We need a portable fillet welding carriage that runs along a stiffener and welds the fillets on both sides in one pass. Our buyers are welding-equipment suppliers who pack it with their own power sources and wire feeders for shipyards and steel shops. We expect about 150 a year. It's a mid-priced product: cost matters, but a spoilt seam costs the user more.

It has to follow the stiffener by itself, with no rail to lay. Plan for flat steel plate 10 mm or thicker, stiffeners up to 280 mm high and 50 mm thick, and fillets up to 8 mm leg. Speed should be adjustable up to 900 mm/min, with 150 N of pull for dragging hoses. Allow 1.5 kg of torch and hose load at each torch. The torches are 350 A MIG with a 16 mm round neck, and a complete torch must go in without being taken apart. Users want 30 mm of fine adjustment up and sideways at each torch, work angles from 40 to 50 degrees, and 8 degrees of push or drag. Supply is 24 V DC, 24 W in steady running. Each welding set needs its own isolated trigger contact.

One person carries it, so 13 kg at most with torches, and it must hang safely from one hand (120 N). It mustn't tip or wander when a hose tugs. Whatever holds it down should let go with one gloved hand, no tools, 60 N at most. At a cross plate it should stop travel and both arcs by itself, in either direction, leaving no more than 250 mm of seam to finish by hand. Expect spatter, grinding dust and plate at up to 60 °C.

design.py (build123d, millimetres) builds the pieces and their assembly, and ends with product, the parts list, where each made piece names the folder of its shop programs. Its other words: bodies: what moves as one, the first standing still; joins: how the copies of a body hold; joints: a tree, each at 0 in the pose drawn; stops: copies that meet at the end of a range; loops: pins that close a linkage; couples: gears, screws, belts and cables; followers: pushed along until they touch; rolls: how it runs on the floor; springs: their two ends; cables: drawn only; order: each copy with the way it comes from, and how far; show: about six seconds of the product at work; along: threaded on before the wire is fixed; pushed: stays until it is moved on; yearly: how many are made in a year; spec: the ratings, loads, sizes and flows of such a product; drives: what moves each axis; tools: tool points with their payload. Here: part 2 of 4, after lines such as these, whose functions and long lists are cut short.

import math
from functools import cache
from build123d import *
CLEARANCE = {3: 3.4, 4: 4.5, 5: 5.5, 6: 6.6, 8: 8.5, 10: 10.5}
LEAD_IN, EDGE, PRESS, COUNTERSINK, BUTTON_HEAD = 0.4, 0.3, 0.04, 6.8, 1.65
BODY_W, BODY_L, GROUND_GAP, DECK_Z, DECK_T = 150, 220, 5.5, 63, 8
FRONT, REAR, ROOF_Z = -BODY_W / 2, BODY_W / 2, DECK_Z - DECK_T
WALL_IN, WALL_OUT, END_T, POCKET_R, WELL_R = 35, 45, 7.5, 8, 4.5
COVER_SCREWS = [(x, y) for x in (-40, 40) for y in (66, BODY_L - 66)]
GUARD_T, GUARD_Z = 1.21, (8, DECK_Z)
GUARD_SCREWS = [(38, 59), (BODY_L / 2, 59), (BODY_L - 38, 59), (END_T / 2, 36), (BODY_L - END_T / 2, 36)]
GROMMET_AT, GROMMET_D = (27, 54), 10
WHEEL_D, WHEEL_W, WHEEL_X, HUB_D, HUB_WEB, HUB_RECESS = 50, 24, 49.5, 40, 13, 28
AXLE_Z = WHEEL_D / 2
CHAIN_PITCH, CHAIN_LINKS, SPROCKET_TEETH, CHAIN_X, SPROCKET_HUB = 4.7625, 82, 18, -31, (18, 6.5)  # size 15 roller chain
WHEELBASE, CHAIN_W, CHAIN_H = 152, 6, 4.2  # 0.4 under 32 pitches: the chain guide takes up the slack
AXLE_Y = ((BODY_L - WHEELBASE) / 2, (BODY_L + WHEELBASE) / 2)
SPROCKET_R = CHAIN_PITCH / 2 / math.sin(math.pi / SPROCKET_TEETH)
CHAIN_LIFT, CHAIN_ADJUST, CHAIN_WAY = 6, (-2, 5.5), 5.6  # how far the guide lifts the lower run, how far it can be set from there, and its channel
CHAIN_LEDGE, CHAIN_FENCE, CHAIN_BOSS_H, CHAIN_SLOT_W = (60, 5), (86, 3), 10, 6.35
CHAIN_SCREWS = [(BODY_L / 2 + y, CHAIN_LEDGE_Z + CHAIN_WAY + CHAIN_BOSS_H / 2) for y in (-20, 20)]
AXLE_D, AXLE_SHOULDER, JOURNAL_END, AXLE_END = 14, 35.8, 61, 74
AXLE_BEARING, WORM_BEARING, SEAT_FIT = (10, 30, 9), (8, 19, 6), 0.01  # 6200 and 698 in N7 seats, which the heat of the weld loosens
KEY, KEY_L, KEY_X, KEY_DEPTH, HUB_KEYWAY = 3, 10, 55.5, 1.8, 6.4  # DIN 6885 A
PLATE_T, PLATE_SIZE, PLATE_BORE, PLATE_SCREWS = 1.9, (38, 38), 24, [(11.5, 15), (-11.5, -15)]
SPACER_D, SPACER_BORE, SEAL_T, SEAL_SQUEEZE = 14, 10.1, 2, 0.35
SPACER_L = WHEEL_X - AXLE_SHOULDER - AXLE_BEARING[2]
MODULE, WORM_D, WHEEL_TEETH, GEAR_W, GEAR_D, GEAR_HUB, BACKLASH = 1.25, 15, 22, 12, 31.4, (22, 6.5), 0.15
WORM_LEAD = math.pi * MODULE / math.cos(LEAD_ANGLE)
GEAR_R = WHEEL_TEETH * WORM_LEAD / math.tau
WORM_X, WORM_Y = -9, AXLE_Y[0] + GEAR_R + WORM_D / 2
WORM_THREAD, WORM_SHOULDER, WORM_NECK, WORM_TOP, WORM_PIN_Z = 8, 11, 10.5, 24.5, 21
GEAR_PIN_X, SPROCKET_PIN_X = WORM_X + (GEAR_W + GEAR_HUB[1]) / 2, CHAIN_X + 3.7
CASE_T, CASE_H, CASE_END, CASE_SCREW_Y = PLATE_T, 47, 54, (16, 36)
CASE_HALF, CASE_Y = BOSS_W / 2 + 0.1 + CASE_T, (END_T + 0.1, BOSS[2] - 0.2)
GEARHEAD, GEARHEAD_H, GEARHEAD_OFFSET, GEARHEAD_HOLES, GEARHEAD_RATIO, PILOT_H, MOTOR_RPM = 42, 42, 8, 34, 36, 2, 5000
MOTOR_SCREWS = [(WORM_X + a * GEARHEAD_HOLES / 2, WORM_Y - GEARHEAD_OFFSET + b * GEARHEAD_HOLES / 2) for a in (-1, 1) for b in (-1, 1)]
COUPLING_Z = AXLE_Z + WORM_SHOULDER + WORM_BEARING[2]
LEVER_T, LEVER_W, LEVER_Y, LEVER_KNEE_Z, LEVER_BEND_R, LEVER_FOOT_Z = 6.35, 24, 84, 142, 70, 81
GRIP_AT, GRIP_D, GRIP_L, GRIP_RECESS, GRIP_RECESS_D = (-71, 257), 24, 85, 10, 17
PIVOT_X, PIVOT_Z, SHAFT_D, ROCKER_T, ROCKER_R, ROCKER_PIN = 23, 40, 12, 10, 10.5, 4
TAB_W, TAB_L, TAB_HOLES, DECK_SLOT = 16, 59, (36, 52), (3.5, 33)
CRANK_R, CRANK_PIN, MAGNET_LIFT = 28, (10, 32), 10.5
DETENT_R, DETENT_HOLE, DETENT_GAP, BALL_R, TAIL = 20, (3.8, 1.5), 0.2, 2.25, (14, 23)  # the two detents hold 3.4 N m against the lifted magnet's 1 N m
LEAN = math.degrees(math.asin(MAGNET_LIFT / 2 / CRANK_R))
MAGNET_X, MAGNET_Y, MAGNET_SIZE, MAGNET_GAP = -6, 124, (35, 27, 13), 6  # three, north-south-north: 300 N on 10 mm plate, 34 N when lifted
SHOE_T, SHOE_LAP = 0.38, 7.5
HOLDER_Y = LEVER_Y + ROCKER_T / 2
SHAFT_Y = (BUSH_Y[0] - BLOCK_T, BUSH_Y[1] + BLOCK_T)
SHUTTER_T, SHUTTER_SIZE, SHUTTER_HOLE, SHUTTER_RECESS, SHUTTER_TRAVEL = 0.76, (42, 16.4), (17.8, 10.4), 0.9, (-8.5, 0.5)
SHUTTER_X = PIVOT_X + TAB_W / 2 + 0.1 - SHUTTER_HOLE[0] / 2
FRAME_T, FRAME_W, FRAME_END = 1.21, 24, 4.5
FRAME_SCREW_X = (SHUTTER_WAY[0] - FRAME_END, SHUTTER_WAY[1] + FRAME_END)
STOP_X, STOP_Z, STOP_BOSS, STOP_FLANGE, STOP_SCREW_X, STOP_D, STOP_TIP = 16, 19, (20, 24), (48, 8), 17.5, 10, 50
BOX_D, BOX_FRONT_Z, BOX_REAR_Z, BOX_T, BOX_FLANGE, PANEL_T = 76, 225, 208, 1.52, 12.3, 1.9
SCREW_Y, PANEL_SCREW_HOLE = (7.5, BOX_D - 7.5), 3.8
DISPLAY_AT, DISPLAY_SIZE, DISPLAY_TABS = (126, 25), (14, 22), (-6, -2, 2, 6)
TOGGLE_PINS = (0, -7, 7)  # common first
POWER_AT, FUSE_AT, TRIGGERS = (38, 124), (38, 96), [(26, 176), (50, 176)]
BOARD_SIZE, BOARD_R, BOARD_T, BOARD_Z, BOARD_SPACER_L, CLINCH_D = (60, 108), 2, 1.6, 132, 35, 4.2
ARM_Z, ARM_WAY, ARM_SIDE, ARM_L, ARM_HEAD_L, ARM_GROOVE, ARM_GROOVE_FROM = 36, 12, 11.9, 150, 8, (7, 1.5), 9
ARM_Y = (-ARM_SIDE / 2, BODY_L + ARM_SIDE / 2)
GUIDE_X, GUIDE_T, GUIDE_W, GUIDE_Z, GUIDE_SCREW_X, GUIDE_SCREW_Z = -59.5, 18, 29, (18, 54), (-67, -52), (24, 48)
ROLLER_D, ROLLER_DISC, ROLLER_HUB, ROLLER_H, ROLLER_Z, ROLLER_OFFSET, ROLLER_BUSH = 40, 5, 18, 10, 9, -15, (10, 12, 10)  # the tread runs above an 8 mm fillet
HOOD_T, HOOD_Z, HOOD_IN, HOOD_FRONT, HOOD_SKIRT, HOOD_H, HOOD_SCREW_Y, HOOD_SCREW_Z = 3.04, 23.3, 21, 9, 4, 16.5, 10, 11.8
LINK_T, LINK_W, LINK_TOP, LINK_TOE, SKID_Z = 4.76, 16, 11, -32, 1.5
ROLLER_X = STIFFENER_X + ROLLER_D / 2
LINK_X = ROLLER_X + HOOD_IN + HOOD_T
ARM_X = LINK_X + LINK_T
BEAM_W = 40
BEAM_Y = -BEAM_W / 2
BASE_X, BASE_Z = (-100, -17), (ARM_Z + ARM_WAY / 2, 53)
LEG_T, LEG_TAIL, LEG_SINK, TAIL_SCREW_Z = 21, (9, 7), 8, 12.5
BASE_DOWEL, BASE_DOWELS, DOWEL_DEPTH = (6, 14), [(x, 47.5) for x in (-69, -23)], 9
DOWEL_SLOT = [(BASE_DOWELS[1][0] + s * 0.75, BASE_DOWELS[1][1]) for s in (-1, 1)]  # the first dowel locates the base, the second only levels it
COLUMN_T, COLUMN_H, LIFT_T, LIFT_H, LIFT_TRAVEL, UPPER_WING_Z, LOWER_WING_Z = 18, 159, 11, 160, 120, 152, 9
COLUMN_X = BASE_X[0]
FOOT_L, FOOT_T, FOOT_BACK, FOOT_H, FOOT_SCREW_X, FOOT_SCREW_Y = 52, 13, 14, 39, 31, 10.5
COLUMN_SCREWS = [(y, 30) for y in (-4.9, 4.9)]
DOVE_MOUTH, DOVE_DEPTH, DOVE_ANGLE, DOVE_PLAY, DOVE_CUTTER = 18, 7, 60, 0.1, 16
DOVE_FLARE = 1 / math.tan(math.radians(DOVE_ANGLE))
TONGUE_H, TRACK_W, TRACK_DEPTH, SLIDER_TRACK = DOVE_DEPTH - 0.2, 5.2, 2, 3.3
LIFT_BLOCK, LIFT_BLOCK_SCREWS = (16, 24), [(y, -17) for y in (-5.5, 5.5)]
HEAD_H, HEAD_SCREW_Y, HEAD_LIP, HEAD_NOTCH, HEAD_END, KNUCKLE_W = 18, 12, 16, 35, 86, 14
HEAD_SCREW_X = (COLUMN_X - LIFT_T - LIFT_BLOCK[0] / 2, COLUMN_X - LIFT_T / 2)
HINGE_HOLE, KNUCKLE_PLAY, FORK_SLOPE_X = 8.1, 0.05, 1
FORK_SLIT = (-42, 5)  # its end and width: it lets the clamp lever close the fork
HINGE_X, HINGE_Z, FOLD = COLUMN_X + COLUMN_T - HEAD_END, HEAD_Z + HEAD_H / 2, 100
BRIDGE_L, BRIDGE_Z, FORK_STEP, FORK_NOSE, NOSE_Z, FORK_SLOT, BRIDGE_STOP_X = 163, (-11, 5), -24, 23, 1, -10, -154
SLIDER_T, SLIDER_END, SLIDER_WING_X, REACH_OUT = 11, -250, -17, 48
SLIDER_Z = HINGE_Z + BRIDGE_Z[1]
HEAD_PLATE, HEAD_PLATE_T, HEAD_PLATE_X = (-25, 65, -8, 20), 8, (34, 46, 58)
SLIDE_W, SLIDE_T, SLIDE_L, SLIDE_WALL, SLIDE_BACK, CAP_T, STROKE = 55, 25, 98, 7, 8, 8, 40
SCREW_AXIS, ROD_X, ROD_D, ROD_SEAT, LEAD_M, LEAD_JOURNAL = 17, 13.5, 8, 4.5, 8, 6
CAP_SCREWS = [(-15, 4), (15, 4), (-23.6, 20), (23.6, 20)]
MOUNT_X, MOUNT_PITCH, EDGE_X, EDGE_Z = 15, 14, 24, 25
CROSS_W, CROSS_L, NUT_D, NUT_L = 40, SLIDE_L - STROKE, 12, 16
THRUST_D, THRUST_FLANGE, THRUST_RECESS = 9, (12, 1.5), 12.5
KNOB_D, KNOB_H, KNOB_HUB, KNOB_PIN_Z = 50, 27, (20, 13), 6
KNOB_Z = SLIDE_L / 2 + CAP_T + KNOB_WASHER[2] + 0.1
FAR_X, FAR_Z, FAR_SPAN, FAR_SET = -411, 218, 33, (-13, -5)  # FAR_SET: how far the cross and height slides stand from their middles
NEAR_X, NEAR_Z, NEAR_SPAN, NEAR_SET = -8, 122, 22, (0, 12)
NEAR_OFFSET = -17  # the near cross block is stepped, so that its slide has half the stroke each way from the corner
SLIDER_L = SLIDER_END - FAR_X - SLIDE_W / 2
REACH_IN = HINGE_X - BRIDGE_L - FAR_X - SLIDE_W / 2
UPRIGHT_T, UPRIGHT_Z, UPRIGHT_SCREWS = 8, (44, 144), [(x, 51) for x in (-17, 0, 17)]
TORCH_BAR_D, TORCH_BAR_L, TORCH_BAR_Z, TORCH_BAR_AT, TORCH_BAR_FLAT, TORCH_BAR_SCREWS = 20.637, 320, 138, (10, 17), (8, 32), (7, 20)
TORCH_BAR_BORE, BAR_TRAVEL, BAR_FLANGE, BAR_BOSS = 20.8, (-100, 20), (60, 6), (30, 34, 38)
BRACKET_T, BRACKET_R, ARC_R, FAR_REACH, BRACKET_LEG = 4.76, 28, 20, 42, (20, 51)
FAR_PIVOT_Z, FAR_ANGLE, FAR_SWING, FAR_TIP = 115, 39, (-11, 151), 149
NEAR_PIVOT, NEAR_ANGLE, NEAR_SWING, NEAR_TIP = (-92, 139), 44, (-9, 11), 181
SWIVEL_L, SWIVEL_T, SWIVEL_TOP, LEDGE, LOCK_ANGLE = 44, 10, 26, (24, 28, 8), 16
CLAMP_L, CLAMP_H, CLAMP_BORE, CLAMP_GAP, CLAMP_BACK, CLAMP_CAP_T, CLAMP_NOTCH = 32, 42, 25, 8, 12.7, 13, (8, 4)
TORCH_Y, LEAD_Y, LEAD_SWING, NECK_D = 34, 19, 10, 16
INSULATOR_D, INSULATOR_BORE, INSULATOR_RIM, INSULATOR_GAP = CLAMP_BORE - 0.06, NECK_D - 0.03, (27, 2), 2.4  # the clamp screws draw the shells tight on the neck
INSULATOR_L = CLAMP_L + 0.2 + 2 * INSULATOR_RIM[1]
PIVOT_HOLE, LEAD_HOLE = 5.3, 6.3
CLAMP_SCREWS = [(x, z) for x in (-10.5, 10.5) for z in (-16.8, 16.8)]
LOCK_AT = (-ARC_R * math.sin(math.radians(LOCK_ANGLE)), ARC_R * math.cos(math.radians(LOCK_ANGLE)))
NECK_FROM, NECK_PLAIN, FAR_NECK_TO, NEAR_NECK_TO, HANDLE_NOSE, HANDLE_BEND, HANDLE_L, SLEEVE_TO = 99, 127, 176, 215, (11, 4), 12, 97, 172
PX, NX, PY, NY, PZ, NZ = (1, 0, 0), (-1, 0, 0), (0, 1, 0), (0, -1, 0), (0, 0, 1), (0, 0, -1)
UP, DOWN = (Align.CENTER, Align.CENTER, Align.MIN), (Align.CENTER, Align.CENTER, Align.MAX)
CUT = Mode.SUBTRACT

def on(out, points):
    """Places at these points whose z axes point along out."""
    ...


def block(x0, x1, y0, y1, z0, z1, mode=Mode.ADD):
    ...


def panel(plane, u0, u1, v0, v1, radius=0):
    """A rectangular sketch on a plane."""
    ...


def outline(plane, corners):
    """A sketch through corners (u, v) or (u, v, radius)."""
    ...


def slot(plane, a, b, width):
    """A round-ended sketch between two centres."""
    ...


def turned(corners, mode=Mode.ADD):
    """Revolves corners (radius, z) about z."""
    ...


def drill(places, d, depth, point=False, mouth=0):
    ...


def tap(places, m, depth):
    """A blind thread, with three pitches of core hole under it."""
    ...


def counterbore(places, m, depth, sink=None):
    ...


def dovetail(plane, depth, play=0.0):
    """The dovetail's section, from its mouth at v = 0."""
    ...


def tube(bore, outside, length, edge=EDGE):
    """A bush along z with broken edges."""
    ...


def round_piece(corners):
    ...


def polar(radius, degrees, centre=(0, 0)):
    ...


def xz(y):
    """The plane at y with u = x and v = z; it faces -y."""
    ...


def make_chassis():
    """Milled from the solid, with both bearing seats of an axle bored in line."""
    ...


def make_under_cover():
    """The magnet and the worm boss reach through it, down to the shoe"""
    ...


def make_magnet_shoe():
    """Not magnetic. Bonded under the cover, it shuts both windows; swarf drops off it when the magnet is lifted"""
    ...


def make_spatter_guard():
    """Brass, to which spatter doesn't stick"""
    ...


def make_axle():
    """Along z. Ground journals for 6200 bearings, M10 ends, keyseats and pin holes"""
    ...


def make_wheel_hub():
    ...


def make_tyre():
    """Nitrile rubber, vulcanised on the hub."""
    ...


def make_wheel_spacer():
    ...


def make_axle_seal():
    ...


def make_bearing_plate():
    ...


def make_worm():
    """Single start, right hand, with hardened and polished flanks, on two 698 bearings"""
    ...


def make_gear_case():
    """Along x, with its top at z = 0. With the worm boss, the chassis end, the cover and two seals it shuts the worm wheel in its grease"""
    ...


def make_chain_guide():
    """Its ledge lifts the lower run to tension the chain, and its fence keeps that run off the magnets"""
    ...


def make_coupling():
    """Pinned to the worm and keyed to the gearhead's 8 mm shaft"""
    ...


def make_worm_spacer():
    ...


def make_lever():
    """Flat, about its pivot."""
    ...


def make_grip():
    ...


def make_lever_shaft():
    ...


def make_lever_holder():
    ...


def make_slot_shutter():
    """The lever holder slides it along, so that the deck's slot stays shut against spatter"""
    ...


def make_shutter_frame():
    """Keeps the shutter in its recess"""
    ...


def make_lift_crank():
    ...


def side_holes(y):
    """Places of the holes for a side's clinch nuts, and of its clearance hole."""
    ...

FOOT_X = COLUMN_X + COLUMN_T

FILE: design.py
def make_column_base():
    """Carries the column on two dowels and four screws, the screws put in from outside; the leg under it guides the first arm."""
    x0, x1 = GUIDE_X - GUIDE_W / 2, GUIDE_X + GUIDE_W / 2
    with BuildPart() as part:
        extrude(panel(xz(0), *BASE_X, *BASE_Z), BEAM_W)
        extrude(panel(xz(0), x0, x1, GUIDE_Z[0], BASE_Z[0]), LEG_T)
        extrude(panel(xz(0), x0, x1, LEG_TAIL[1], GUIDE_Z[0]), LEG_TAIL[0])
        block(x0, x1, -ARM_WAY, 0, ARM_Z - ARM_WAY / 2, BASE_Z[0], CUT)
        counterbore(on(NY, [(x, -LEG_T, GUIDE_SCREW_Z[0]) for x in GUIDE_SCREW_X]), 5, LEG_T, LEG_SINK)
        counterbore(on(NY, [(x, -LEG_TAIL[0], TAIL_SCREW_Z) for x in GUIDE_SCREW_X]), 5, LEG_TAIL[0])
        drill(on(NY, [(GUIDE_X, -LEG_T, ARM_Z)]), 5, LEG_T - ARM_WAY)
        drill(on(PY, [(x, 0, z) for x, z in BASE_DOWELS[:1]]), BASE_DOWEL[0], DOWEL_DEPTH, point=True)
        extrude(slot(xz(0), *DOWEL_SLOT, BASE_DOWEL[0] + 0.03), DOWEL_DEPTH, mode=CUT)
        drill(on(PZ, [(FOOT_X + FOOT_SCREW_X, BEAM_Y + s * FOOT_SCREW_Y, BASE_Z[1]) for s in (-1, 1)]), 5, BASE_Z[1] - BASE_Z[0])
    return part.part


def make_column_foot():
    with BuildPart() as part:
        extrude(outline(Plane.XZ, [(0, 0), (FOOT_L, 0), (FOOT_L, FOOT_T), (FOOT_BACK, FOOT_T), (FOOT_BACK, FOOT_H), (0, FOOT_H)]), BEAM_W / 2, both=True)
        counterbore(on(PZ, [(FOOT_SCREW_X, s * FOOT_SCREW_Y, FOOT_T) for s in (-1, 1)]), 5, FOOT_T)
        tap(on(NX, [(0, y, z) for y, z in COLUMN_SCREWS]), 4, 8.5)
    return part.part


ACROSS = Plane((0, 0, 0), x_dir=NY, z_dir=PZ)  # v runs along +x


def make_column():
    with BuildPart() as part:
        extrude(panel(Plane.XY, 0, COLUMN_T, -BEAM_W / 2, BEAM_W / 2), COLUMN_H)
        extrude(dovetail(ACROSS, DOVE_DEPTH), COLUMN_H, mode=CUT)
        drill(on(PX, [(COLUMN_T, 0, UPPER_WING_Z)]), 5, COLUMN_T - DOVE_DEPTH)
        counterbore(on(NX, [(DOVE_DEPTH, y, z) for y, z in COLUMN_SCREWS]), 4, COLUMN_T - DOVE_DEPTH, 5.2)
    return part.part


def make_lift_member():
    """The column's wing screw runs in a track on the dovetail, and ends the lift."""
    with BuildPart() as part:
        extrude(panel(Plane.XY, -LIFT_T, 0, -BEAM_W / 2, BEAM_W / 2), LIFT_H)
        extrude(dovetail(ACROSS, TONGUE_H, DOVE_PLAY), LIFT_H)
        extrude(slot(Plane.YZ.offset(TONGUE_H), (0, UPPER_WING_Z - LIFT_TRAVEL + 0.1), (0, UPPER_WING_Z + 1), TRACK_W), -TRACK_DEPTH, mode=CUT)
        drill(on(NX, [(-LIFT_T, 0, LOWER_WING_Z)]), 5, LIFT_T + TONGUE_H)
        tap(on(NX, [(-LIFT_T, y, LIFT_H + z) for y, z in LIFT_BLOCK_SCREWS]), 4, 9.5)
        tap(on(PZ, [(-LIFT_T / 2, s * HEAD_SCREW_Y, LIFT_H) for s in (-1, 1)]), 5, 11.5)
    return part.part


def make_lift_block():
    t, h = LIFT_BLOCK
    with BuildPart() as part:
        extrude(panel(Plane.XY, -t, 0, -BEAM_W / 2, BEAM_W / 2), -h)
        counterbore(on(NX, [(-t, y, z) for y, z in LIFT_BLOCK_SCREWS]), 4, t)
        tap(on(PZ, [(-t / 2, s * HEAD_SCREW_Y, 0) for s in (-1, 1)]), 5, 11.5)
    return part.part


def make_head_block():
    """About the hinge. The fork's noses rest under its lip."""
    half = HEAD_H / 2
    with BuildPart() as part:
        extrude(outline(Plane.XZ, [(HEAD_LIP, half), (HEAD_LIP, NOSE_Z), (HEAD_NOTCH, NOSE_Z, 2.5), (HEAD_NOTCH, -half), (HEAD_END, -half), (HEAD_END, half)]), BEAM_W / 2, both=True)
        extrude(slot(Plane.XZ, (0, 0), (HEAD_NOTCH, 0), HEAD_H), KNUCKLE_W / 2 - KNUCKLE_PLAY, both=True)
        drill(on(NY, [(0, -KNUCKLE_W / 2, 0)]), HINGE_HOLE, KNUCKLE_W)
        counterbore(on(PZ, [(x - HINGE_X, s * HEAD_SCREW_Y, half) for x in HEAD_SCREW_X for s in (-1, 1)]), 5, HEAD_H, 8)
    return part.part


DOVE_END = FORK_STEP - 5  # where the dovetail cutter's axis stops


def make_bridge_bar():
    """About the hinge: a fork at one end, a dovetail groove along the rest."""
    (low, high), top, foot = BRIDGE_Z, HEAD_H / 2, DOVE_MOUTH / 2 + DOVE_DEPTH * DOVE_FLARE
    with BuildPart() as part:
        extrude(outline(Plane.XZ, [(-BRIDGE_L, low), (FORK_NOSE, low), (FORK_NOSE, NOSE_Z), (FORK_SLOPE_X + top - NOSE_Z, NOSE_Z), (FORK_SLOPE_X, top), (FORK_STEP, top), (FORK_STEP, high), (-BRIDGE_L, high)]), BEAM_W / 2, both=True)
        extrude(slot(Plane.XY, (FORK_SLOT, 0), (FORK_NOSE, 0), KNUCKLE_W), HEAD_H, both=True, mode=CUT)
        extrude(slot(Plane.XY, (FORK_SLIT[0], 0), (FORK_SLOT, 0), FORK_SLIT[1]), HEAD_H, both=True, mode=CUT)
        extrude(panel(Plane.XY.offset(high - DOVE_DEPTH), -BRIDGE_L - 20, DOVE_END + DOVE_CUTTER / 2, -foot, foot, DOVE_CUTTER / 2), DOVE_DEPTH, taper=90 - DOVE_ANGLE, mode=CUT)
        drill(on(PY, [(0, BEAM_W / 2, 0)]), HINGE_HOLE, BEAM_W / 2)
        drill(on(NY, [(0, -BEAM_W / 2, 0)]), 8, BEAM_W / 2)
        drill(on(NZ, [(BRIDGE_STOP_X, 0, low)]), 4, high - low - DOVE_DEPTH)
    return part.part


SLIDER_SCREW_Z = FAR_Z + MOUNT_PITCH - SLIDER_Z


def make_bridge_slider():
    """From its inner end. The stop screw runs in a track under the dovetail."""
    stop = HINGE_X + BRIDGE_STOP_X - SLIDER_END
    with BuildPart() as part:
        extrude(panel(Plane.YZ, -BEAM_W / 2, BEAM_W / 2, 0, SLIDER_T), -SLIDER_L)
        extrude(dovetail(Plane((0, 0, 0), x_dir=PY, z_dir=NX), TONGUE_H, DOVE_PLAY), SLIDER_L)
        extrude(slot(Plane.XY.offset(-TONGUE_H), (stop - REACH_IN - 1, 0), (stop + REACH_OUT - 0.6, 0), TRACK_W), SLIDER_TRACK, mode=CUT)
        drill(on(PZ, [(SLIDER_WING_X, 0, SLIDER_T)]), 5, SLIDER_T + TONGUE_H)
        tap(on(NY, [(FAR_X + x - SLIDER_END, -BEAM_W / 2, SLIDER_SCREW_Z) for x in HEAD_PLATE_X]), 5, 9)
    return part.part


HEAD_PLATE_SCREWS = [(s * MOUNT_X, z) for s in (-1, 1) for z in (0, MOUNT_PITCH)] + [(x, MOUNT_PITCH) for x in HEAD_PLATE_X]


def make_head_plate():
    with BuildPart() as part:
        extrude(panel(Plane.XZ, *HEAD_PLATE), HEAD_PLATE_T)
        counterbore(on(NY, [(x, -HEAD_PLATE_T, z) for x, z in HEAD_PLATE_SCREWS]), 5, HEAD_PLATE_T)
    return part.part


# ---------------------------------------------------------------- slides

def make_slide_body():
    """A channel along z with its back at y = 0; one hole pattern serves all four slides."""
    half = SLIDE_W / 2
    with BuildPart() as part:
        with BuildSketch():
            Rectangle(SLIDE_W, SLIDE_T, align=(Align.CENTER, Align.MIN))
            with Locations((0, SLIDE_BACK)):
                Rectangle(SLIDE_W - 2 * SLIDE_WALL, SLIDE_T, align=(Align.CENTER, Align.MIN), mode=CUT)
        extrude(amount=SLIDE_L / 2, both=True)
        drill(on(NY, [(s * MOUNT_X, 0, k * MOUNT_PITCH) for s in (-1, 1) for k in (-1, 0, 1)]), 5, SLIDE_BACK)
        tap(on(NY, [(s * EDGE_X, 0, k * EDGE_Z) for s in (-1, 1) for k in (-1, 1)]), 4, 7.5)
        for s, out in ((1, PZ), (-1, NZ)):
            tap(on(out, [(x, y, s * SLIDE_L / 2) for x, y in CAP_SCREWS]), 3, 6.5)
    return part.part


def make_slide_cap():
    with BuildPart() as part:
        extrude(panel(Plane.XY, -SLIDE_W / 2, SLIDE_W / 2, 0, SLIDE_T), CAP_T)
        counterbore(on(PZ, [(x, y, CAP_T) for x, y in CAP_SCREWS]), 3, CAP_T)
        drill(on(NZ, [(0, SCREW_AXIS, 0)]), THRUST_RECESS, THRUST_FLANGE[1])
        drill(on(NZ, [(0, SCREW_AXIS, 0)]), THRUST_D, CAP_T)
        drill(on(NZ, [(s * ROD_X, SCREW_AXIS, 0) for s in (-1, 1)]), ROD_D, ROD_SEAT, mouth=LEAD_IN)
    return part.part


def cross_block(span, offset=0):
    """The carriage of two slides: the height slide's screw runs along z, the cross slide's along x at y = span"""
    back, front, w, half = SCREW_AXIS - SLIDE_BACK - 0.5, SLIDE_T - SCREW_AXIS, CROSS_W / 2, CROSS_L / 2
    with BuildPart() as part:
        block(-w, w, -back, front, -half, half)
        block(-w, min(w, offset + half), front, span - front, -w, w)
        block(offset - half, offset + half, span - front, span + back, -w, w)
        for mouth in (Pos(0, 0, half), Pos(offset - half, span, 0) * Rot(0, -90, 0)):
            drill([mouth * Pos(s * ROD_X, 0) for s in (-1, 1)], ROD_D, CROSS_L, mouth=LEAD_IN)
            drill([mouth], 9, CROSS_L)
            drill([mouth], NUT_D, NUT_L + 1, mouth=LEAD_IN)
    return part.part


def make_near_cross_block():
    return cross_block(NEAR_SPAN, NEAR_OFFSET)


def make_far_cross_block():
    return cross_block(FAR_SPAN)


LEAD_TOP, LEAD_FOOT, LEAD_SHOULDER = KNOB_Z + 14, -SLIDE_L / 2 - CAP_T, SLIDE_L / 2 - 0.15
LEAD_R = LEAD_JOURNAL / 2 - 0.03
LEAD_PROFILE = [(LEAD_R - 0.4, LEAD_TOP), (LEAD_R, LEAD_TOP - 0.4), (LEAD_R, LEAD_SHOULDER), (LEAD_M / 2 - 0.4, LEAD_SHOULDER), (LEAD_M / 2, LEAD_SHOULDER - 0.4),
                (LEAD_M / 2, 0.4 - LEAD_SHOULDER), (LEAD_M / 2 - 0.4, -LEAD_SHOULDER), (LEAD_R, -LEAD_SHOULDER), (LEAD_R, LEAD_FOOT + 0.4), (LEAD_R - 0.4, LEAD_FOOT)]


def make_lead_screw():
    """M8, captive between the thrust bushes"""
    with BuildPart() as part:
        turned([(0, LEAD_TOP), *LEAD_PROFILE, (0, LEAD_FOOT)])
        drill(on(PX, [(LEAD_JOURNAL / 2, 0, KNOB_Z + KNOB_PIN_Z)]), 2.5, LEAD_JOURNAL)
    return part.part


def make_lead_nut():
    """Tapped M8, 0.04 tight in the cross block"""
    r = NUT_D / 2 + PRESS / 2
    return round_piece([(LEAD_M / 2, 0), (r, 0), (r, 0.6 - NUT_L), (r - 0.3, -NUT_L), (LEAD_M / 2, -NUT_L)])


THRUST_L = CAP_T - THRUST_FLANGE[1] - 0.2
THRUST_PROFILE = [(THRUST_D / 2 - 0.3, -THRUST_L), (THRUST_D / 2 + PRESS / 2, 0.6 - THRUST_L), (THRUST_D / 2 + PRESS / 2, 0), (THRUST_FLANGE[0] / 2, 0), (THRUST_FLANGE[0] / 2, THRUST_FLANGE[1])]


def make_thrust_bush():
    """0.04 tight in the slide cap, with its flange inside, where the lead screw's shoulder bears"""
    return round_piece([(LEAD_JOURNAL / 2, -THRUST_L), *THRUST_PROFILE, (LEAD_JOURNAL / 2, THRUST_FLANGE[1])])


UPRIGHT_HOLES = UPRIGHT_SCREWS + [(s * MOUNT_X, NEAR_Z + k * MOUNT_PITCH) for s in (-1, 1) for k in (-1, 1)]


def make_slide_bracket():
    """Holds the near slides on the chassis end"""
    with BuildPart() as part:
        extrude(panel(Plane.XZ, -SLIDE_W / 2, SLIDE_W / 2, *UPRIGHT_Z, 3), -UPRIGHT_T)
        drill(on(NY, [(x, 0, z) for x, z in UPRIGHT_HOLES]), CLEARANCE[5], UPRIGHT_T)
    return part.part


# ---------------------------------------------------------------- torch holders

BAR_CLAMP_Z = FAR_Z + FAR_SET[1] - TORCH_BAR_Z


def make_bar_clamp():
    (x, y), (w, t), (boss, out, high) = TORCH_BAR_AT, BAR_FLANGE, BAR_BOSS
    with BuildPart() as part:
        extrude(panel(Plane.XZ, -w / 2, w / 2, -SLIDE_W / 2 - 1, SLIDE_W / 2 + 1), -t)
        extrude(panel(Plane.XZ, x - boss / 2, x + boss / 2, -high / 2, high / 2, 3), -out)
        drill(on(PZ, [(x, y, high / 2)]), TORCH_BAR_BORE, high)
        drill(on(PY, [(x, out, 0)]), 5, out - y)
        drill(on(PY, [(a * EDGE_Z, t, b * EDGE_X) for a in (-1, 1) for b in (-1, 1)]), CLEARANCE[4], t)
    return part.part


KEYWAY_ENDS = (BAR_CLAMP_Z - BAR_TRAVEL[1] + 0.1, BAR_CLAMP_Z - BAR_TRAVEL[0] - 0.1)
KEYWAY_RIM = math.sqrt(TORCH_BAR_D ** 2 - TRACK_W ** 2) / 2 - EDGE  # where the keyway's chamfer meets its walls


def make_torch_bar():
    """Bright bar. The wing screw's tip runs in a keyway, which keeps it from turning and ends its travel."""
    r, (flat, length), ends = TORCH_BAR_D / 2, TORCH_BAR_FLAT, [(0, z) for z in KEYWAY_ENDS]
    with BuildPart() as part:
        turned([(0, 0), (r - EDGE, 0), (r, EDGE), (r, TORCH_BAR_L - 1), (r - 1, TORCH_BAR_L), (0, TORCH_BAR_L)])
        block(-r, r, flat, r, 0, length, CUT)
        extrude(slot(xz(r), *ends, TRACK_W), r - flat, mode=CUT)
        extrude(slot(xz(KEYWAY_RIM + 1), *ends, TRACK_W + 2), 1, taper=45, mode=CUT)
        tap(on(PY, [(0, flat, z) for z in TORCH_BAR_SCREWS]), 5, 11.5)
    return part.part


def bracket(corners, angle, swing):
    """Flat, about the pivot, with a round end and an arc slot for the lock screw."""
    lock = 90 - angle + LOCK_ANGLE
    with BuildPart() as part:
        with BuildSketch():
            Circle(BRACKET_R)
            add(outline(Plane.XY, corners))
            Circle(PIVOT_HOLE / 2, mode=CUT)
            with BuildLine(mode=Mode.PRIVATE) as arc:
                CenterArc((0, 0), ARC_R, lock - swing[1] + 0.7, swing[1] - swing[0] - 1.4)
            SlotArc(arc.edge(), CLEARANCE[5], mode=CUT)
        extrude(amount=BRACKET_T)
    return part.part


def make_far_bracket():
    r, left, right, top = BRACKET_R, -FAR_REACH - BRACKET_LEG[0] / 2, -FAR_REACH + BRACKET_LEG[0] / 2, BRACKET_LEG[1]
    with BuildPart() as part:
        add(bracket([(0, -r), (0, r), (right, r, 3), (right, top, 4), (left, top, 4), (left, -r, 4)], FAR_ANGLE, FAR_SWING))
        extrude(slot(Plane.XY, (-FAR_REACH, 9 - r), (-FAR_REACH, top - 8), CLEARANCE[5]), BRACKET_T, mode=CUT)
    return part.part


NEAR_MOUNT = (NEAR_PIVOT[0] - NEAR_X + NEAR_OFFSET + NEAR_SET[0], NEAR_Z + NEAR_SET[1] - NEAR_PIVOT[1])
NEAR_HOLES = [(NEAR_MOUNT[0] + k * MOUNT_PITCH, NEAR_MOUNT[1] + s * MOUNT_X) for k in (0, 1) for s in (-1, 1)]


def make_near_bracket():
    """Reaches forward from the near cross slide"""
    r, (x, z) = BRACKET_R, NEAR_MOUNT
    with BuildPart() as part:
        add(bracket([(0, -r), (0, r), (-14, r, 20), (x + 24, z + 23, 20), (x - 8, z + 23, 4), (x - 8, z - 23, 4), (x + 24, z - 23, 20), (-14, -r, 20)], NEAR_ANGLE, NEAR_SWING))
        drill(on(NZ, [(u, v, 0) for u, v in NEAR_HOLES]), CLEARANCE[5], BRACKET_T)
    return part.part


def make_swivel():
    """Turns on the bracket for the work angle; the clamp turns on its ledge for the lead angle."""
    low = -CLAMP_H / 2 - LEDGE[2]
    with BuildPart() as part:
        extrude(panel(Plane.XZ, -SWIVEL_L / 2, SWIVEL_L / 2, low, SWIVEL_TOP), -SWIVEL_T)
        block(-LEDGE[0] / 2, LEDGE[0] / 2, 0, LEDGE[1], low, -CLAMP_H / 2)
        drill(on(NY, [(0, 0, 0), (LOCK_AT[0], 0, LOCK_AT[1])]), 5, SWIVEL_T)
        drill(on(NZ, [(0, LEAD_Y, low)]), LEAD_HOLE, LEDGE[2])
    return part.part


def jaw(y0, y1):
    """One half of the torch clamp, about the torch's axis. The bore takes the torch's neck in its insulator."""
    with BuildPart() as part:
        with BuildSketch(Plane.YZ):
            add(panel(Plane.XY, y0, y1, -CLAMP_H / 2, CLAMP_H / 2))
            Circle(CLAMP_BORE / 2, mode=CUT)
        extrude(amount=CLAMP_L / 2, both=True)
        block(-CLAMP_NOTCH[0] / 2, CLAMP_NOTCH[0] / 2, y0, y1, CLAMP_H / 2 - CLAMP_NOTCH[1], CLAMP_H / 2, CUT)
    return part.part


def make_torch_clamp():
    with BuildPart() as part:
        add(jaw(CLAMP_BACK - TORCH_Y, -CLAMP_GAP / 2))
        tap(on(PY, [(x, -CLAMP_GAP / 2, z) for x, z in CLAMP_SCREWS]), 4, 10.5)
        tap(on(NZ, [(0, LEAD_Y - TORCH_Y, -CLAMP_H / 2)]), 6, 9.5)
    return part.part


def make_clamp_cap():
    with BuildPart() as part:
        add(jaw(CLAMP_GAP / 2, CLAMP_GAP / 2 + CLAMP_CAP_T))
        drill(on(NY, [(x, CLAMP_GAP / 2, z) for x, z in CLAMP_SCREWS]), CLEARANCE[4], CLAMP_CAP_T)
    return part.part


INSULATOR_PROFILE = [(INSULATOR_RIM[0] / 2, INSULATOR_L), (INSULATOR_RIM[0] / 2, INSULATOR_L - INSULATOR_RIM[1]), (INSULATOR_D / 2, INSULATOR_L - INSULATOR_RIM[1]),
                     (INSULATOR_D / 2, INSULATOR_RIM[1]), (INSULATOR_RIM[0] / 2, INSULATOR_RIM[1]), (INSULATOR_RIM[0] / 2, 0)]


def make_insulator_shell():
    """A half shell, bonded in each jaw, so that a whole torch is laid in from the side; it keeps welding current off the carriage."""
    r = INSULATOR_RIM[0] / 2
    with BuildPart() as part:
        turned([(INSULATOR_BORE / 2, 0), (INSULATOR_BORE / 2, INSULATOR_L), *INSULATOR_PROFILE])
        block(-r, r, -r, INSULATOR_GAP / 2, 0, INSULATOR_L, CUT)
    return part.part


# ---------------------------------------------------------------- bought parts

def hexagon(flats, z0, z1, mode=Mode.ADD):
    with BuildSketch(Plane.XY.offset(z0)) as sketch:
        RegularPolygon(flats / 2, 6, major_radius=False)
    extrude(sketch.sketch, z1 - z0, mode=mode)


def shank(m, length):
    return [(0, -length), (0.38 * m, -length), (m / 2, 0.12 * m - length), (m / 2, 0)]


@cache
def cap_screw(m, length):
    head, key = {3: (5.5, 2.5), 4: (7, 3), 5: (8.5, 4), 6: (10, 5), 10: (16, 8)}[m]
    with BuildPart() as part:
        turned([*shank(m, length), (head / 2, 0), (head / 2, 0.9 * m), (0.45 * head, m), (0, m)])
        hexagon(key, 0.45 * m, m, CUT)
    return part.part


@cache
def button_screw(length):
    with BuildPart() as part:
        turned([*shank(3, length), (2.85, 0), (2.85, 0.25), (2.6, 0.66), (1.3, BUTTON_HEAD), (0, BUTTON_HEAD)])
        hexagon(2, 0.6, BUTTON_HEAD, CUT)
    return part.part


@cache
def countersunk_screw(length):
    with BuildPart() as part:
        turned([*shank(3, length)[:-1], (1.5, -1.86), (3.36, 0), (0, 0)])
        hexagon(2, -1.1, 0, CUT)
    return part.part


@cache
def pan_screw(length):
    with BuildPart() as part:
        turned([*shank(3, length), (2.8, 0), (2.8, 1.08), (1.6, 2.4), (0, 2.4)])
        block(-1.4, 1.4, -0.35, 0.35, 1, 2.4, CUT)
        block(-0.35, 0.35, -1.4, 1.4, 1, 2.4, CUT)
    return part.part


@cache
def nut(m, flats, height):
    with BuildPart() as part:
        hexagon(flats, 0, height)
        drill([Pos(0, 0, height)], m, height)
    return part.part


@cache
def dome_nut(m, flats):
    with BuildPart() as part:
        hexagon(flats, 0, 0.8 * m)
        turned([(0, 0), (0.475 * flats, 0), (0.475 * flats, 2 * m, 0.47 * flats), (0, 2 * m)])
        drill(on(NZ, [(0, 0, 0)]), m, 1.2 * m)
    return part.part


@cache
def wing_screw(length):
    with BuildPart() as part:
        turned([*shank(5, length), (5, 0), (4.2, 6.5, 2.5), (0, 6.5)])
        for s in (-1, 1):
            extrude(outline(Plane.XZ, [(s * 2.5, 1), (s * 6, 1), (s * 13, 9.5, 1.5), (s * 9, 13, 1.5), (s * 2.5, 5.5)]), 1.1, both=True)
    return part.part


@cache
def pin(d, length):
    edge = min(0.1 * d, 0.5)
    return round_piece([(0, 0), (d / 2 - edge, 0), (d / 2, edge), (d / 2, length - edge), (d / 2 - edge, length), (0, length)])


def spring_pin(d, length):
    return tube(0.6 * d, d, length, 0.15)


def bearing_rings(size):
    bore, outside, width = size
    split = bore + 0.32 * (outside - bore)
    return tube(bore, split, width, 0), tube(split + 0.1, outside, width, 0)


def wheel_key():
    with BuildPart() as part:
        extrude(slot(Plane.YZ.offset(3.2), (0, (KEY - KEY_L) / 2), (0, (KEY_L - KEY) / 2), KEY), KEY)
    return part.part


def sprocket():
    with BuildPart() as part:
        with BuildSketch():
            Circle(SPROCKET_R + 0.9)
            with PolarLocations(SPROCKET_R + 1, SPROCKET_TEETH, start_angle=90):
                SlotCenterToCenter(2, 2.6, mode=CUT)
        extrude(amount=1.05, both=True)
        Cylinder(SPROCKET_HUB[0] / 2, SPROCKET_HUB[1], align=UP)
        Cylinder(AXLE_D / 2, 30, mode=CUT)
        drill(on(NY, [(0, -SPROCKET_HUB[0] / 2, SPROCKET_PIN_X - CHAIN_X)]), 2.5, SPROCKET_HUB[0])
    return part.part


def worm_gap(u):
    """The tooth gap that a hob like the worm leaves in the wheel, at u from its middle plane."""
    r, rise, lean = WORM_D / 2, WORM_LEAD / math.tau, math.tan(math.radians(20))
    tip, floor = (math.sqrt((r + k * MODULE) ** 2 - u ** 2) - r for k in (1, 1.25))

    def cut(side, depth, rolled=True):
        """The point that one flank of the hob cuts at this depth under the pitch line."""
        radius = math.hypot(r + depth, u)
        along = side * (WORM_LEAD / 4 - (radius - r) * lean) + rise * math.asin(u / radius)
        contact = rolled * depth / (side * lean * (r + depth) / radius + rise * u / radius ** 2)
        return polar(math.hypot(GEAR_R - depth, contact), math.degrees(math.atan2(contact, GEAR_R - depth) + (along - contact) / GEAR_R))

    with BuildSketch(Plane.XY.offset(u)) as gap:
        with BuildLine():
            flanks = [Spline([cut(s, tip + (GEAR_R - GEAR_D / 2 - tip) * k / 5) for k in range(6)]) for s in (-1, 1)]
            Polyline(flanks[0] @ 0, cut(-1, floor, False), cut(1, floor, False), flanks[1] @ 0)
            Polyline(flanks[0] @ 1, (GEAR_D, 0), flanks[1] @ 1)
        make_face()
    return gap.sketch


def worm_wheel():
    """Throated: its teeth wrap the worm and bear along a line, at about 310 MPa under the rated 5 N m"""
    with BuildPart() as gap:
        loft([worm_gap(k * GEAR_W / 6) for k in range(-3, 4)])
    with BuildPart() as part:
        Cylinder(GEAR_D / 2, GEAR_W)
        Torus(GEAR_R + WORM_D / 2, WORM_D / 2 - MODULE, mode=CUT)
        with PolarLocations(0, WHEEL_TEETH, start_angle=180 / WHEEL_TEETH):
            add(gap.part, mode=CUT)
        with Locations((0, 0, GEAR_W / 2)):
            Cylinder(GEAR_HUB[0] / 2, GEAR_HUB[1], align=UP)
        drill(on(PZ, [(0, 0, GEAR_W / 2 + GEAR_HUB[1])]), AXLE_D, GEAR_W + GEAR_HUB[1], mouth=LEAD_IN)
        drill(on(NY, [(0, -GEAR_HUB[0] / 2, GEAR_PIN_X - WORM_X)]), 3, GEAR_HUB[0])
    return part.part


def chain():
    """The lower run passes over the chain guide's ledge."""
    straight, step, ramp = (CHAIN_LINKS - SPROCKET_TEETH) // 2, 360 / SPROCKET_TEETH, (WHEELBASE - CHAIN_LEDGE[0]) / 2
    run = [k * WHEELBASE / straight for k in range(1, straight)]
    rollers = [(u, v) for u in run for v in (SPROCKET_R, CHAIN_LIFT * min(u, ramp, WHEELBASE - u) / ramp - SPROCKET_R)]
    rollers += [polar(SPROCKET_R, start + k * step, (u, 0)) for u, start in ((0, 90), (WHEELBASE, -90)) for k in range(SPROCKET_TEETH // 2 + 1)]

    def loop(r):
        with BuildSketch() as sketch:
            add(slot(Plane.XY, (0, 0), (WHEELBASE, 0), 2 * r))
            add(outline(Plane.XY, [(0, -r), (WHEELBASE, -r), (WHEELBASE - ramp, CHAIN_LIFT - r), (ramp, CHAIN_LIFT - r)]), mode=CUT)
        return sketch.sketch

    with BuildPart() as part:
        with BuildSketch(Plane.XY.offset(1.2), Plane.XY.offset(-2.6)):
            add(loop(SPROCKET_R + CHAIN_H / 2))
            add(loop(SPROCKET_R - CHAIN_H / 2), mode=CUT)
        extrude(amount=1.4)
        with Locations(*rollers):
            Cylinder(1.24, CHAIN_W)
    return part.part

def gearmotor():
    """From the gearhead's face, about its shaft."""
    with BuildPart() as part:
        with BuildSketch():
            with Locations((0, -GEARHEAD_OFFSET)):
                RectangleRounded(GEARHEAD, GEARHEAD, 4)
        extrude(amount=GEARHEAD_H)
        with Locations((0, -GEARHEAD_OFFSET, GEARHEAD_H)):
            Cylinder(19, 54, align=UP)
            Cylinder(16, 66, align=UP)
        Cylinder(WORM_BEARING[1] / 2 - 0.02, PILOT_H, align=DOWN)
        drill(on(NZ, [(0, 0, -PILOT_H)]), 8.05, 16)
        drill(on(NZ, [(x - WORM_X, y - WORM_Y, 0) for x, y in MOTOR_SCREWS]), CLEARANCE[4], GEARHEAD_H)
    return part.part


def gearmotor_shaft():
    with BuildPart() as part:
        turned([(0, -13), (3.6, -13), (3.99, -12.6), (3.99, 13.9), (0, 13.9)])
        block(0, 4.8, -1, 1, -12, -3)
    return part.part


def magnet():
    with BuildPart() as part:
        Box(*MAGNET_SIZE, align=DOWN)
    return part.part


def ball_plunger():
    with BuildPart() as part:
        turned([(BALL_R + 0.05, 0), (3.4, 0), (4, 0.6), (4, 18), (0, 18), (0, 5), (BALL_R + 0.05, 5)])
        hexagon(4, 15, 18, CUT)
    return part.part


def plunger_ball():
    with BuildPart() as part:
        Sphere(BALL_R)
    return part.part


def end_switch():
    """From the chassis end's outer face; its barrel is M8."""
    with BuildPart() as part:
        turned([(2.05, -0.5), (4, -0.5), (4, -END_T), (5.5, -END_T), (5.5, -18), (0, -18), (0, -7), (2.05, -7)])
        hexagon(12, -END_T - 2.5, -END_T)
        for x in (-3, 3):
            block(x - 0.3, x + 0.3, -1.5, 1.5, -22, -18)
    return part.part


def star_knob():
    with BuildPart() as part:
        with BuildSketch(Plane.XY.offset(KNOB_HUB[1])) as star:
            Circle(KNOB_D / 2)
            with PolarLocations(KNOB_D / 2 + 6, 6):
                Circle(11, mode=CUT)
            fillet(star.vertices(), 2.5)
        extrude(amount=KNOB_H - KNOB_HUB[1])
        fillet(part.edges().group_by(Axis.Z)[-1], 1.5)
        Cone(KNOB_HUB[0] / 2 - 1, KNOB_HUB[0] / 2 + 1, KNOB_HUB[1], align=UP)
        drill([Pos(0, 0, KNOB_H)], 15, 0.5)
        drill(on(NZ, [(0, 0, 0)]), LEAD_JOURNAL, 15)
        drill(on(PX, [(12, 0, KNOB_PIN_Z)]), 2.5, 24)
    return part.part


def clamp_lever():
    """The handle points along +y."""
    with BuildPart() as part:
        for y, z, w, h in ((4, 19, 15, 14), (68, 37, 11, 6)):
            with BuildSketch(Plane((0, y, z), x_dir=NX, z_dir=PY)):
                RectangleRounded(w, h, 2.5)
        loft()
        fillet(part.edges().group_by(Axis.Y)[-1], 2)
        turned([*shank(8, BEAM_W), (7, 0), (7, 5), (8.5, 5), (10, 28, 2), (5, 28), (5, 26.5), (0, 26.5)])
        hexagon(3, 24, 26.5, CUT)
    return part.part


def torch_nozzle():
    """The torch lies along z, from its tip."""
    return round_piece([(6.5, 0), (7.8, 0), (9, 14), (9, 45.5), (8.3, 46), (8.3, 47), (9.2, 47.5), (9.2, 71), (6.5, 71)])


def torch_collar():
    """Brass collar with the gas diffuser and contact tip."""
    with BuildPart() as part:
        turned([(0, 1), (1.8, 1), (3, 5), (3, 34), (5, 36), (5, 60), (6.5, 60), (6.5, 71), (10, 71), (10, 88), (0, 88)])
        drill(on(PX, [(10, 0, 80)]) + on(NX, [(-10, 0, 80)]), 6, 1.5)
    return part.part


def torch_neck(end):
    return round_piece([(0, 88), (10.5, 88), (10.5, NECK_FROM), (7, NECK_FROM), (7, NECK_FROM + 3), (9, NECK_FROM + 8), (9, NECK_FROM + 22), (NECK_D / 2, NECK_PLAIN), (NECK_D / 2, end), (0, end)])


def torch_handle():
    """From the neck's end; it bends away from the neck."""
    with BuildPart() as part:
        turned([(0, -HANDLE_NOSE[1]), (HANDLE_NOSE[0], -HANDLE_NOSE[1]), (15, 14, 20), (16, 55, 60), (20, HANDLE_L - 12, 20), (20, HANDLE_L, 2), (11, HANDLE_L), (11, SLEEVE_TO - 1), (10, SLEEVE_TO), (0, SLEEVE_TO)])
        drill([Rot(0, -HANDLE_BEND, 0)], NECK_D, 12)
    return part.part


def terminals(z, *xs):
    for x in xs:
        block(x - 0.4, x + 0.4, -2, 2, z - 5, z)


def toggle_switch():
    """Panel parts stand about the panel's outer face."""
    with BuildPart() as part:
        turned([(0, -PANEL_T), (6, -PANEL_T), (6, 6), (2, 6), (2.5, 24), (0, 24)])
        block(-13, 13, -7, 7, -PANEL_T - 16, -PANEL_T)
        terminals(-PANEL_T - 16, *TOGGLE_PINS)
    return part.part


def toggle_boot():
    return round_piece([(6, 0), (10.5, 0), (10.5, 4, 1.5), (8.5, 4.5), (8.5, 8, 1.5), (6.3, 8.5), (6, 11.5, 1), (3.8, 12), (4.2, 29, 3.5), (0, 29), (0, 24.2), (2.7, 24.2), (2.7, 7), (6, 7)])


def push_button():
    with BuildPart() as part:
        turned([(0, -PANEL_T - 14), (8, -PANEL_T - 14), (8, -PANEL_T), (6, -PANEL_T), (6, 12), (5, 12), (5, 23, 1.5), (0, 23)])
        terminals(-PANEL_T - 14, -4, 4)
    return part.part


def button_collar():
    return round_piece([(6, 0), (9.5, 0), (9, 16, 0.8), (6.5, 16), (6.5, 12), (6, 12)])


def potentiometer():
    with BuildPart() as part:
        turned([(0, -PANEL_T - 9), (8.5, -PANEL_T - 9), (8.5, -PANEL_T), (3.5, -PANEL_T), (3.5, 4.5), (3, 4.5), (3, 14), (0, 14)])
        terminals(-PANEL_T - 9, -5, 0, 5)
    return part.part


def dial():
    with BuildPart() as part:
        turned([(6.5, 3), (11, 3), (11, 4.5), (9, 6.5), (8, 18, 1), (5.5, 18), (5.5, 17.6), (0, 17.6), (0, 14), (2.99, 14), (2.99, 5), (6.5, 5)])
        with Locations((0, 0, 8)):
            with PolarLocations(9.6, 12):
                Cylinder(1.3, 11, align=UP, mode=CUT)
    return part.part


def display():
    w, h = DISPLAY_SIZE[0] / 2, DISPLAY_SIZE[1] / 2
    with BuildPart() as part:
        block(-w, w, -h, h, -PANEL_T, 0)
        block(-w - 3, w + 3, -h, h + 3, -PANEL_T - 9, -PANEL_T)
        terminals(-PANEL_T - 9, *DISPLAY_TABS)
    return part.part


def socket(thread, flange_z, front, depth):
    """A round panel socket or holder, put in from outside."""
    r = thread / 2
    with BuildPart() as part:
        turned([(0, -depth), (r, -depth), (r, flange_z), (r + 1.5, flange_z), (r + 1.5, flange_z + 1.5), (r, flange_z + 1.5), (r, front), (r - 1.5, front), (r - 1.5, 2), (0, 2)])
        terminals(-depth, -2.5, 2.5)
    return part.part


def fuse_holder():
    with BuildPart() as part:
        turned([(0, -22), (6, -22), (6, 0), (7.5, 0), (7.5, 2.5), (6.5, 2.5), (6.5, 10, 1), (0, 10)])
        terminals(-22, -2.5, 2.5)
    return part.part


def power_plug():
    with BuildPart() as part:
        turned([(0, 3), (8.4, 3), (8.4, 8), (10, 8), (10, 3.5), (11.5, 3.5), (11.5, 12, 0.8), (8.5, 12), (8.5, 26), (6, 36), (6, 44), (0, 44)])
        block(-9, 9, -3, 3, 37, 43)
    return part.part


def dust_cap():
    """A ring under the socket's flange, a strap, and the cap that hangs beside the plug."""
    with BuildPart() as part:
        turned([(10, 0), (13, 0), (13, 1), (10, 1)])
        block(-15, -11, -3.5, 3.5, 0, 1)
        block(-15, -13.5, -3.5, 3.5, 0, 48)
        with Locations(Pos(-13.5, 0, 29) * Rot(0, -90, 0)):
            Cylinder(13.5, 7, align=UP)
        drill(on(NX, [(-20.5, 0, 29)]), 20, 4.5)
    return part.part


def board_spacer():
    with BuildPart() as part:
        hexagon(5.5, -BOARD_SPACER_L, 0)
        drill([Pos(0, 0, 0)] + on(NZ, [(0, 0, -BOARD_SPACER_L)]), 3, 8)
    return part.part


def grommet():
    r = GROMMET_D / 2
    return round_piece([(3.5, -DECK_T - 2), (r - 0.4, -DECK_T - 2), (r + 0.6, -DECK_T - 0.4), (r + 0.6, -DECK_T), (r, -DECK_T), (r, 0), (r + 1.5, 0), (r + 1.5, 1.5), (3.5, 1.5)])


# ---------------------------------------------------------------- places

ALONG_X = Plane.YZ.location  # z along +x, x along +y
AXLES = [Pos(0, y, AXLE_Z) * ALONG_X for y in AXLE_Y]
CORNERS = [axle * Rot(0, turn, 0) for axle in AXLES for turn in (180, 0)]  # z points outward: front, rear of each axle
KEYED = [corner * Rot(0, 0, -90) for corner in CORNERS]  # x points at the keyseat
WORM = Pos(WORM_X, WORM_Y, AXLE_Z) * Rot(0, 0, -90)
DRIVE_END = Pos(WORM_X, WORM_Y, 0) * Rot(0, 0, 180)
CASE_WALLS = [AXLES[0] * Pos(0, 0, WORM_X + s * (CASE_HALF - CASE_T / 2)) for s in (-1, 1)]
MAGNET = Pos(MAGNET_X, MAGNET_Y, MAGNET_LIFT)
ROCKER = [Pos(PIVOT_X, y, PIVOT_Z) * Plane.XZ.location * Rot(0, 0, -LEAN) for y in (HOLDER_Y, MAGNET_Y, SHAFT_Y[0])]
GRIP = Pos(GRIP_AT[0], LEVER_Y, GRIP_AT[1]) * Rot(-90, 0, 0)
DETENTS = [on((0, s, 0), [(PIVOT_X, y + s * (ROCKER_T / 2 + DETENT_GAP), PIVOT_Z - DETENT_R)])[0] for y, s in ((HOLDER_Y, -1), (MAGNET_Y, 1))]
ENDS = on(NY, [(STOP_X, 0, STOP_Z)]) + on(PY, [(STOP_X, BODY_L, STOP_Z)])
ARMS = [Pos(ARM_X, y, ARM_Z) * Rot(turn, 0, 0) for y, turn in zip(ARM_Y, (0, 180))]
LINKS = [Pos(LINK_X, y, ARM_Z) * ALONG_X for y in ARM_Y]
ROLLERS = [Pos(ROLLER_X, y + ROLLER_OFFSET, 0) for y in ARM_Y]
COLUMN, HINGE = Pos(COLUMN_X, BEAM_Y, BASE_Z[1]), Pos(HINGE_X, BEAM_Y, HINGE_Z)
SLIDER = Pos(SLIDER_END, BEAM_Y, SLIDER_Z)

# The near head is the far head turned half round.
HEADS = [Pos(FAR_X, -BEAM_W, FAR_Z), Pos(NEAR_X, BODY_L, NEAR_Z) * Rot(0, 0, 180)]
CROSSES = [head * Pos(0, SCREW_AXIS, up) for head, (_, up) in zip(HEADS, (FAR_SET, NEAR_SET))]
BACKS = [cross * Pos(out, span + SCREW_AXIS, 0) for cross, span, out in zip(CROSSES, (FAR_SPAN, NEAR_SPAN), (FAR_SET[0], NEAR_OFFSET + NEAR_SET[0]))]
LYING = Plane((0, 0, 0), x_dir=NZ, z_dir=NX).location
SLIDES = [HEADS[0], BACKS[0] * LYING, HEADS[1], BACKS[1] * LYING]  # far height, far cross, near height, near cross
SCREWS = [slide * Pos(0, SCREW_AXIS, 0) for slide in SLIDES]
CAPS = [slide * Rot(0, turn, 0) * Pos(0, 0, SLIDE_L / 2) for slide in SLIDES for turn in (0, 180)]
NUTS = [cross * mouth for cross, span, offset in zip(CROSSES, (FAR_SPAN, NEAR_SPAN), (0, NEAR_OFFSET))
        for mouth in (Pos(0, 0, CROSS_L / 2), Pos(offset - CROSS_L / 2, span, 0) * Rot(0, -90, 0))]
TORCH_BAR = BACKS[0] * Pos(*TORCH_BAR_AT, -BAR_CLAMP_Z)
BRACKETS = [TORCH_BAR * Pos(FAR_REACH, TORCH_BAR_FLAT[0] + BRACKET_T, FAR_PIVOT_Z - TORCH_BAR_Z), BACKS[1] * Pos(-NEAR_MOUNT[0], BRACKET_T, -NEAR_MOUNT[1])]
SWIVELS = [place * Rot(0, angle, 0) for place, angle in zip(BRACKETS, (FAR_ANGLE, NEAR_ANGLE))]
CLAMPS = [swivel * Pos(0, TORCH_Y, 0) for swivel in SWIVELS]
TORCHES = [clamp * Pos(tip, 0, 0) * Plane((0, 0, 0), x_dir=PZ, z_dir=NX).location for clamp, tip in zip(CLAMPS, (FAR_TIP, NEAR_TIP))]
HANDLE = TORCHES[1] * Pos(0, 0, NEAR_NECK_TO) * Rot(0, 0, 180) * Rot(0, HANDLE_BEND, 0)
POWER, FUSE = on(PX, [(REAR, *POWER_AT), (REAR, *FUSE_AT)])
TRIGGER_SOCKETS = on(PX, [(REAR, *p) for p in TRIGGERS])
INSIDE = Pos(0, 0, -PANEL_T) * Rot(180, 0, 0)
CLINCHES = [place * Pos(0, 0, -BOX_T) * Rot(180, 0, 0) for y in SCREW_Y for place in side_holes(y)[0]]


def put(piece, places, then=Location()):
    return [place * then * piece for place in places]


def within(frames, out, points):
    """The same screw places in each of several frames."""
    return [frame * place for frame in frames for place in on(out, points)]


def across(length):
    """Lays a pin of this length along y, centred."""
    return Rot(90, 0, 0) * Pos(0, 0, -length / 2)


if __name__ == "__main__":
    axle_inner, axle_outer = bearing_rings(AXLE_BEARING)
    worm_inner, worm_outer = bearing_rings(WORM_BEARING)
    worm_seats = [WORM * Pos(0, 0, z) for z in (-WORM_SHOULDER - WORM_BEARING[2], WORM_SHOULDER)]
    washer = tube(5.3, 10, 1, 0)
    groove_floor = ARM_SIDE - ARM_GROOVE[1]
    hood_screws = within(LINKS, PZ, [(ROLLER_OFFSET + s * HOOD_SCREW_Y, HOOD_SCREW_Z - ARM_Z, LINK_T) for s in (-1, 1)])
    assembly = Compound(children=[
        make_chassis(),  # Chassis-1
        Pos(0, 0, GROUND_GAP) * make_under_cover(),  # Under cover-1
        Pos(0, 0, GROUND_GAP - SHOE_T) * make_magnet_shoe(),  # Magnet shoe-1
        *put(countersunk_screw(8), on(NZ, [(x, y, GROUND_GAP) for x, y in COVER_SCREWS])),  # Cover screw
        Pos(FRONT - GUARD_T, 0, 0) * ALONG_X * make_spatter_guard(),  # Spatter guard-1
        *put(button_screw(6), on(NX, [(FRONT - GUARD_T, y, z) for y, z in GUARD_SCREWS])),  # Guard screw
        Pos(*GROMMET_AT, DECK_Z) * grommet(),  # Grommet-1

        *put(make_axle(), AXLES),  # Axle
        *put(axle_inner, CORNERS, Pos(0, 0, AXLE_SHOULDER)),  # Axle bearing inner ring
        *put(axle_outer, CORNERS, Pos(0, 0, AXLE_SHOULDER)),  # Axle bearing outer ring
        *put(make_bearing_plate(), CORNERS, Pos(0, 0, WALL_OUT)),  # Bearing plate
        *put(button_screw(10), within(CORNERS, PZ, [(u, v, WALL_OUT + PLATE_T) for u, v in PLATE_SCREWS])),  # Bearing plate screw
        *put(make_wheel_spacer(), CORNERS, Pos(0, 0, WHEEL_X - SPACER_L)),  # Wheel spacer
        *put(make_axle_seal(), [c * Pos(0, 0, WALL_OUT + 0.2) for c in CORNERS] + [w * Pos(0, 0, -SEAL_T / 2) for w in CASE_WALLS]),  # Axle seal
        *put(wheel_key(), KEYED, Pos(0, 0, KEY_X)),  # Wheel key
        *put(make_wheel_hub(), KEYED, Pos(0, 0, WHEEL_X)),  # Wheel hub
        *put(make_tyre(), KEYED, Pos(0, 0, WHEEL_X)),  # Tyre
        *put(tube(10.5, 20, 2, 0), CORNERS, Pos(0, 0, WHEEL_X + HUB_WEB)),  # Wheel washer
        *put(tube(10.5, 20, 0.5, 0), CORNERS, Pos(0, 0, WHEEL_X + HUB_WEB + 2)),  # Wheel spring washer
        *put(nut(10, 16, 8.4), CORNERS, Pos(0, 0, WHEEL_X + HUB_WEB + 2.5)),  # Wheel nut
        *put(sprocket(), AXLES, Pos(0, 0, CHAIN_X)),  # Sprocket
        *put(spring_pin(2.5, 18), AXLES, Pos(0, 0, SPROCKET_PIN_X) * across(18)),  # Sprocket pin
        AXLES[0] * Pos(0, 0, CHAIN_X) * chain(),  # Chain-1
        make_chain_guide(),  # Chain guide-1
        *put(tube(5.3, 15, 2, 0), on(NX, [(-WALL_OUT, y, z) for y, z in CHAIN_SCREWS])),  # Chain guide washer
        *put(cap_screw(5, 20), on(NX, [(-WALL_OUT - 2, y, z) for y, z in CHAIN_SCREWS])),  # Chain guide screw
        Pos(WORM_X, 0, ROOF_Z) * Rot(0, 0, 90) * make_gear_case(),  # Gear case-1
        *put(button_screw(6), on(NZ, [(WORM_X, y, ROOF_Z - CASE_T) for y in CASE_SCREW_Y])),  # Gear case screw
        AXLES[0] * Pos(0, 0, WORM_X) * worm_wheel(),  # Worm wheel-1
        AXLES[0] * Pos(0, 0, GEAR_PIN_X) * across(22) * spring_pin(3, 22),  # Worm wheel pin-1
        WORM * make_worm(),  # Worm-1
        *put(worm_inner, worm_seats),  # Worm bearing inner ring
        *put(worm_outer, worm_seats),  # Worm bearing outer ring
        DRIVE_END * Pos(0, 0, COUPLING_Z) * make_coupling(),  # Coupling-1
        DRIVE_END * Pos(0, 0, AXLE_Z + WORM_PIN_Z) * across(12) * spring_pin(2.5, 12),  # Coupling pin-1
        DRIVE_END * Pos(0, 0, COUPLING_Z) * make_worm_spacer(),  # Worm spacer-1
        Pos(WORM_X, WORM_Y, DECK_Z) * gearmotor(),  # Gearmotor-1
        DRIVE_END * Pos(0, 0, DECK_Z) * gearmotor_shaft(),  # Gearmotor shaft-1
        *put(cap_screw(4, 50), on(PZ, [(x, y, DECK_Z + GEARHEAD_H) for x, y in MOTOR_SCREWS])),  # Motor screw

        Pos(PIVOT_X, LEVER_Y, PIVOT_Z) * Plane.XZ.location * make_lever(),  # Lever-1
        GRIP * make_grip(),  # Grip-1
        GRIP * Pos(0, 0, GRIP_L - GRIP_RECESS) * cap_screw(10, 90),  # Grip screw-1
        GRIP * Pos(0, 0, -LEVER_T) * Rot(180, 0, 0) * dome_nut(10, 16),  # Grip nut-1
        ROCKER[0] * make_lever_holder(),  # Lever holder-1
        *put(cap_screw(5, 16), within(ROCKER[:1], NZ, [(*polar(r, 90 + LEAN), -ROCKER_T / 2) for r in TAB_HOLES])),  # Lever screw
        Pos(SHUTTER_X, HOLDER_Y, DECK_Z - SHUTTER_RECESS) * make_slot_shutter(),  # Slot shutter-1
        Pos(0, HOLDER_Y, DECK_Z) * make_shutter_frame(),  # Shutter frame-1
        *put(button_screw(6), on(PZ, [(x, HOLDER_Y, DECK_Z + FRAME_T) for x in FRAME_SCREW_X])),  # Shutter frame screw
        ROCKER[1] * make_lift_crank(),  # Lift crank-1
        ROCKER[1] * Pos(-CRANK_R, 0, -CRANK_PIN[1] / 2) * pin(*CRANK_PIN),  # Crank pin-1
        ROCKER[2] * Rot(180, 0, 0) * make_lever_shaft(),  # Lever shaft-1
        *put(spring_pin(ROCKER_PIN, 20), [ROCKER[0] * Rot(0, 0, 90), ROCKER[1]], across(20)),  # Rocker pin
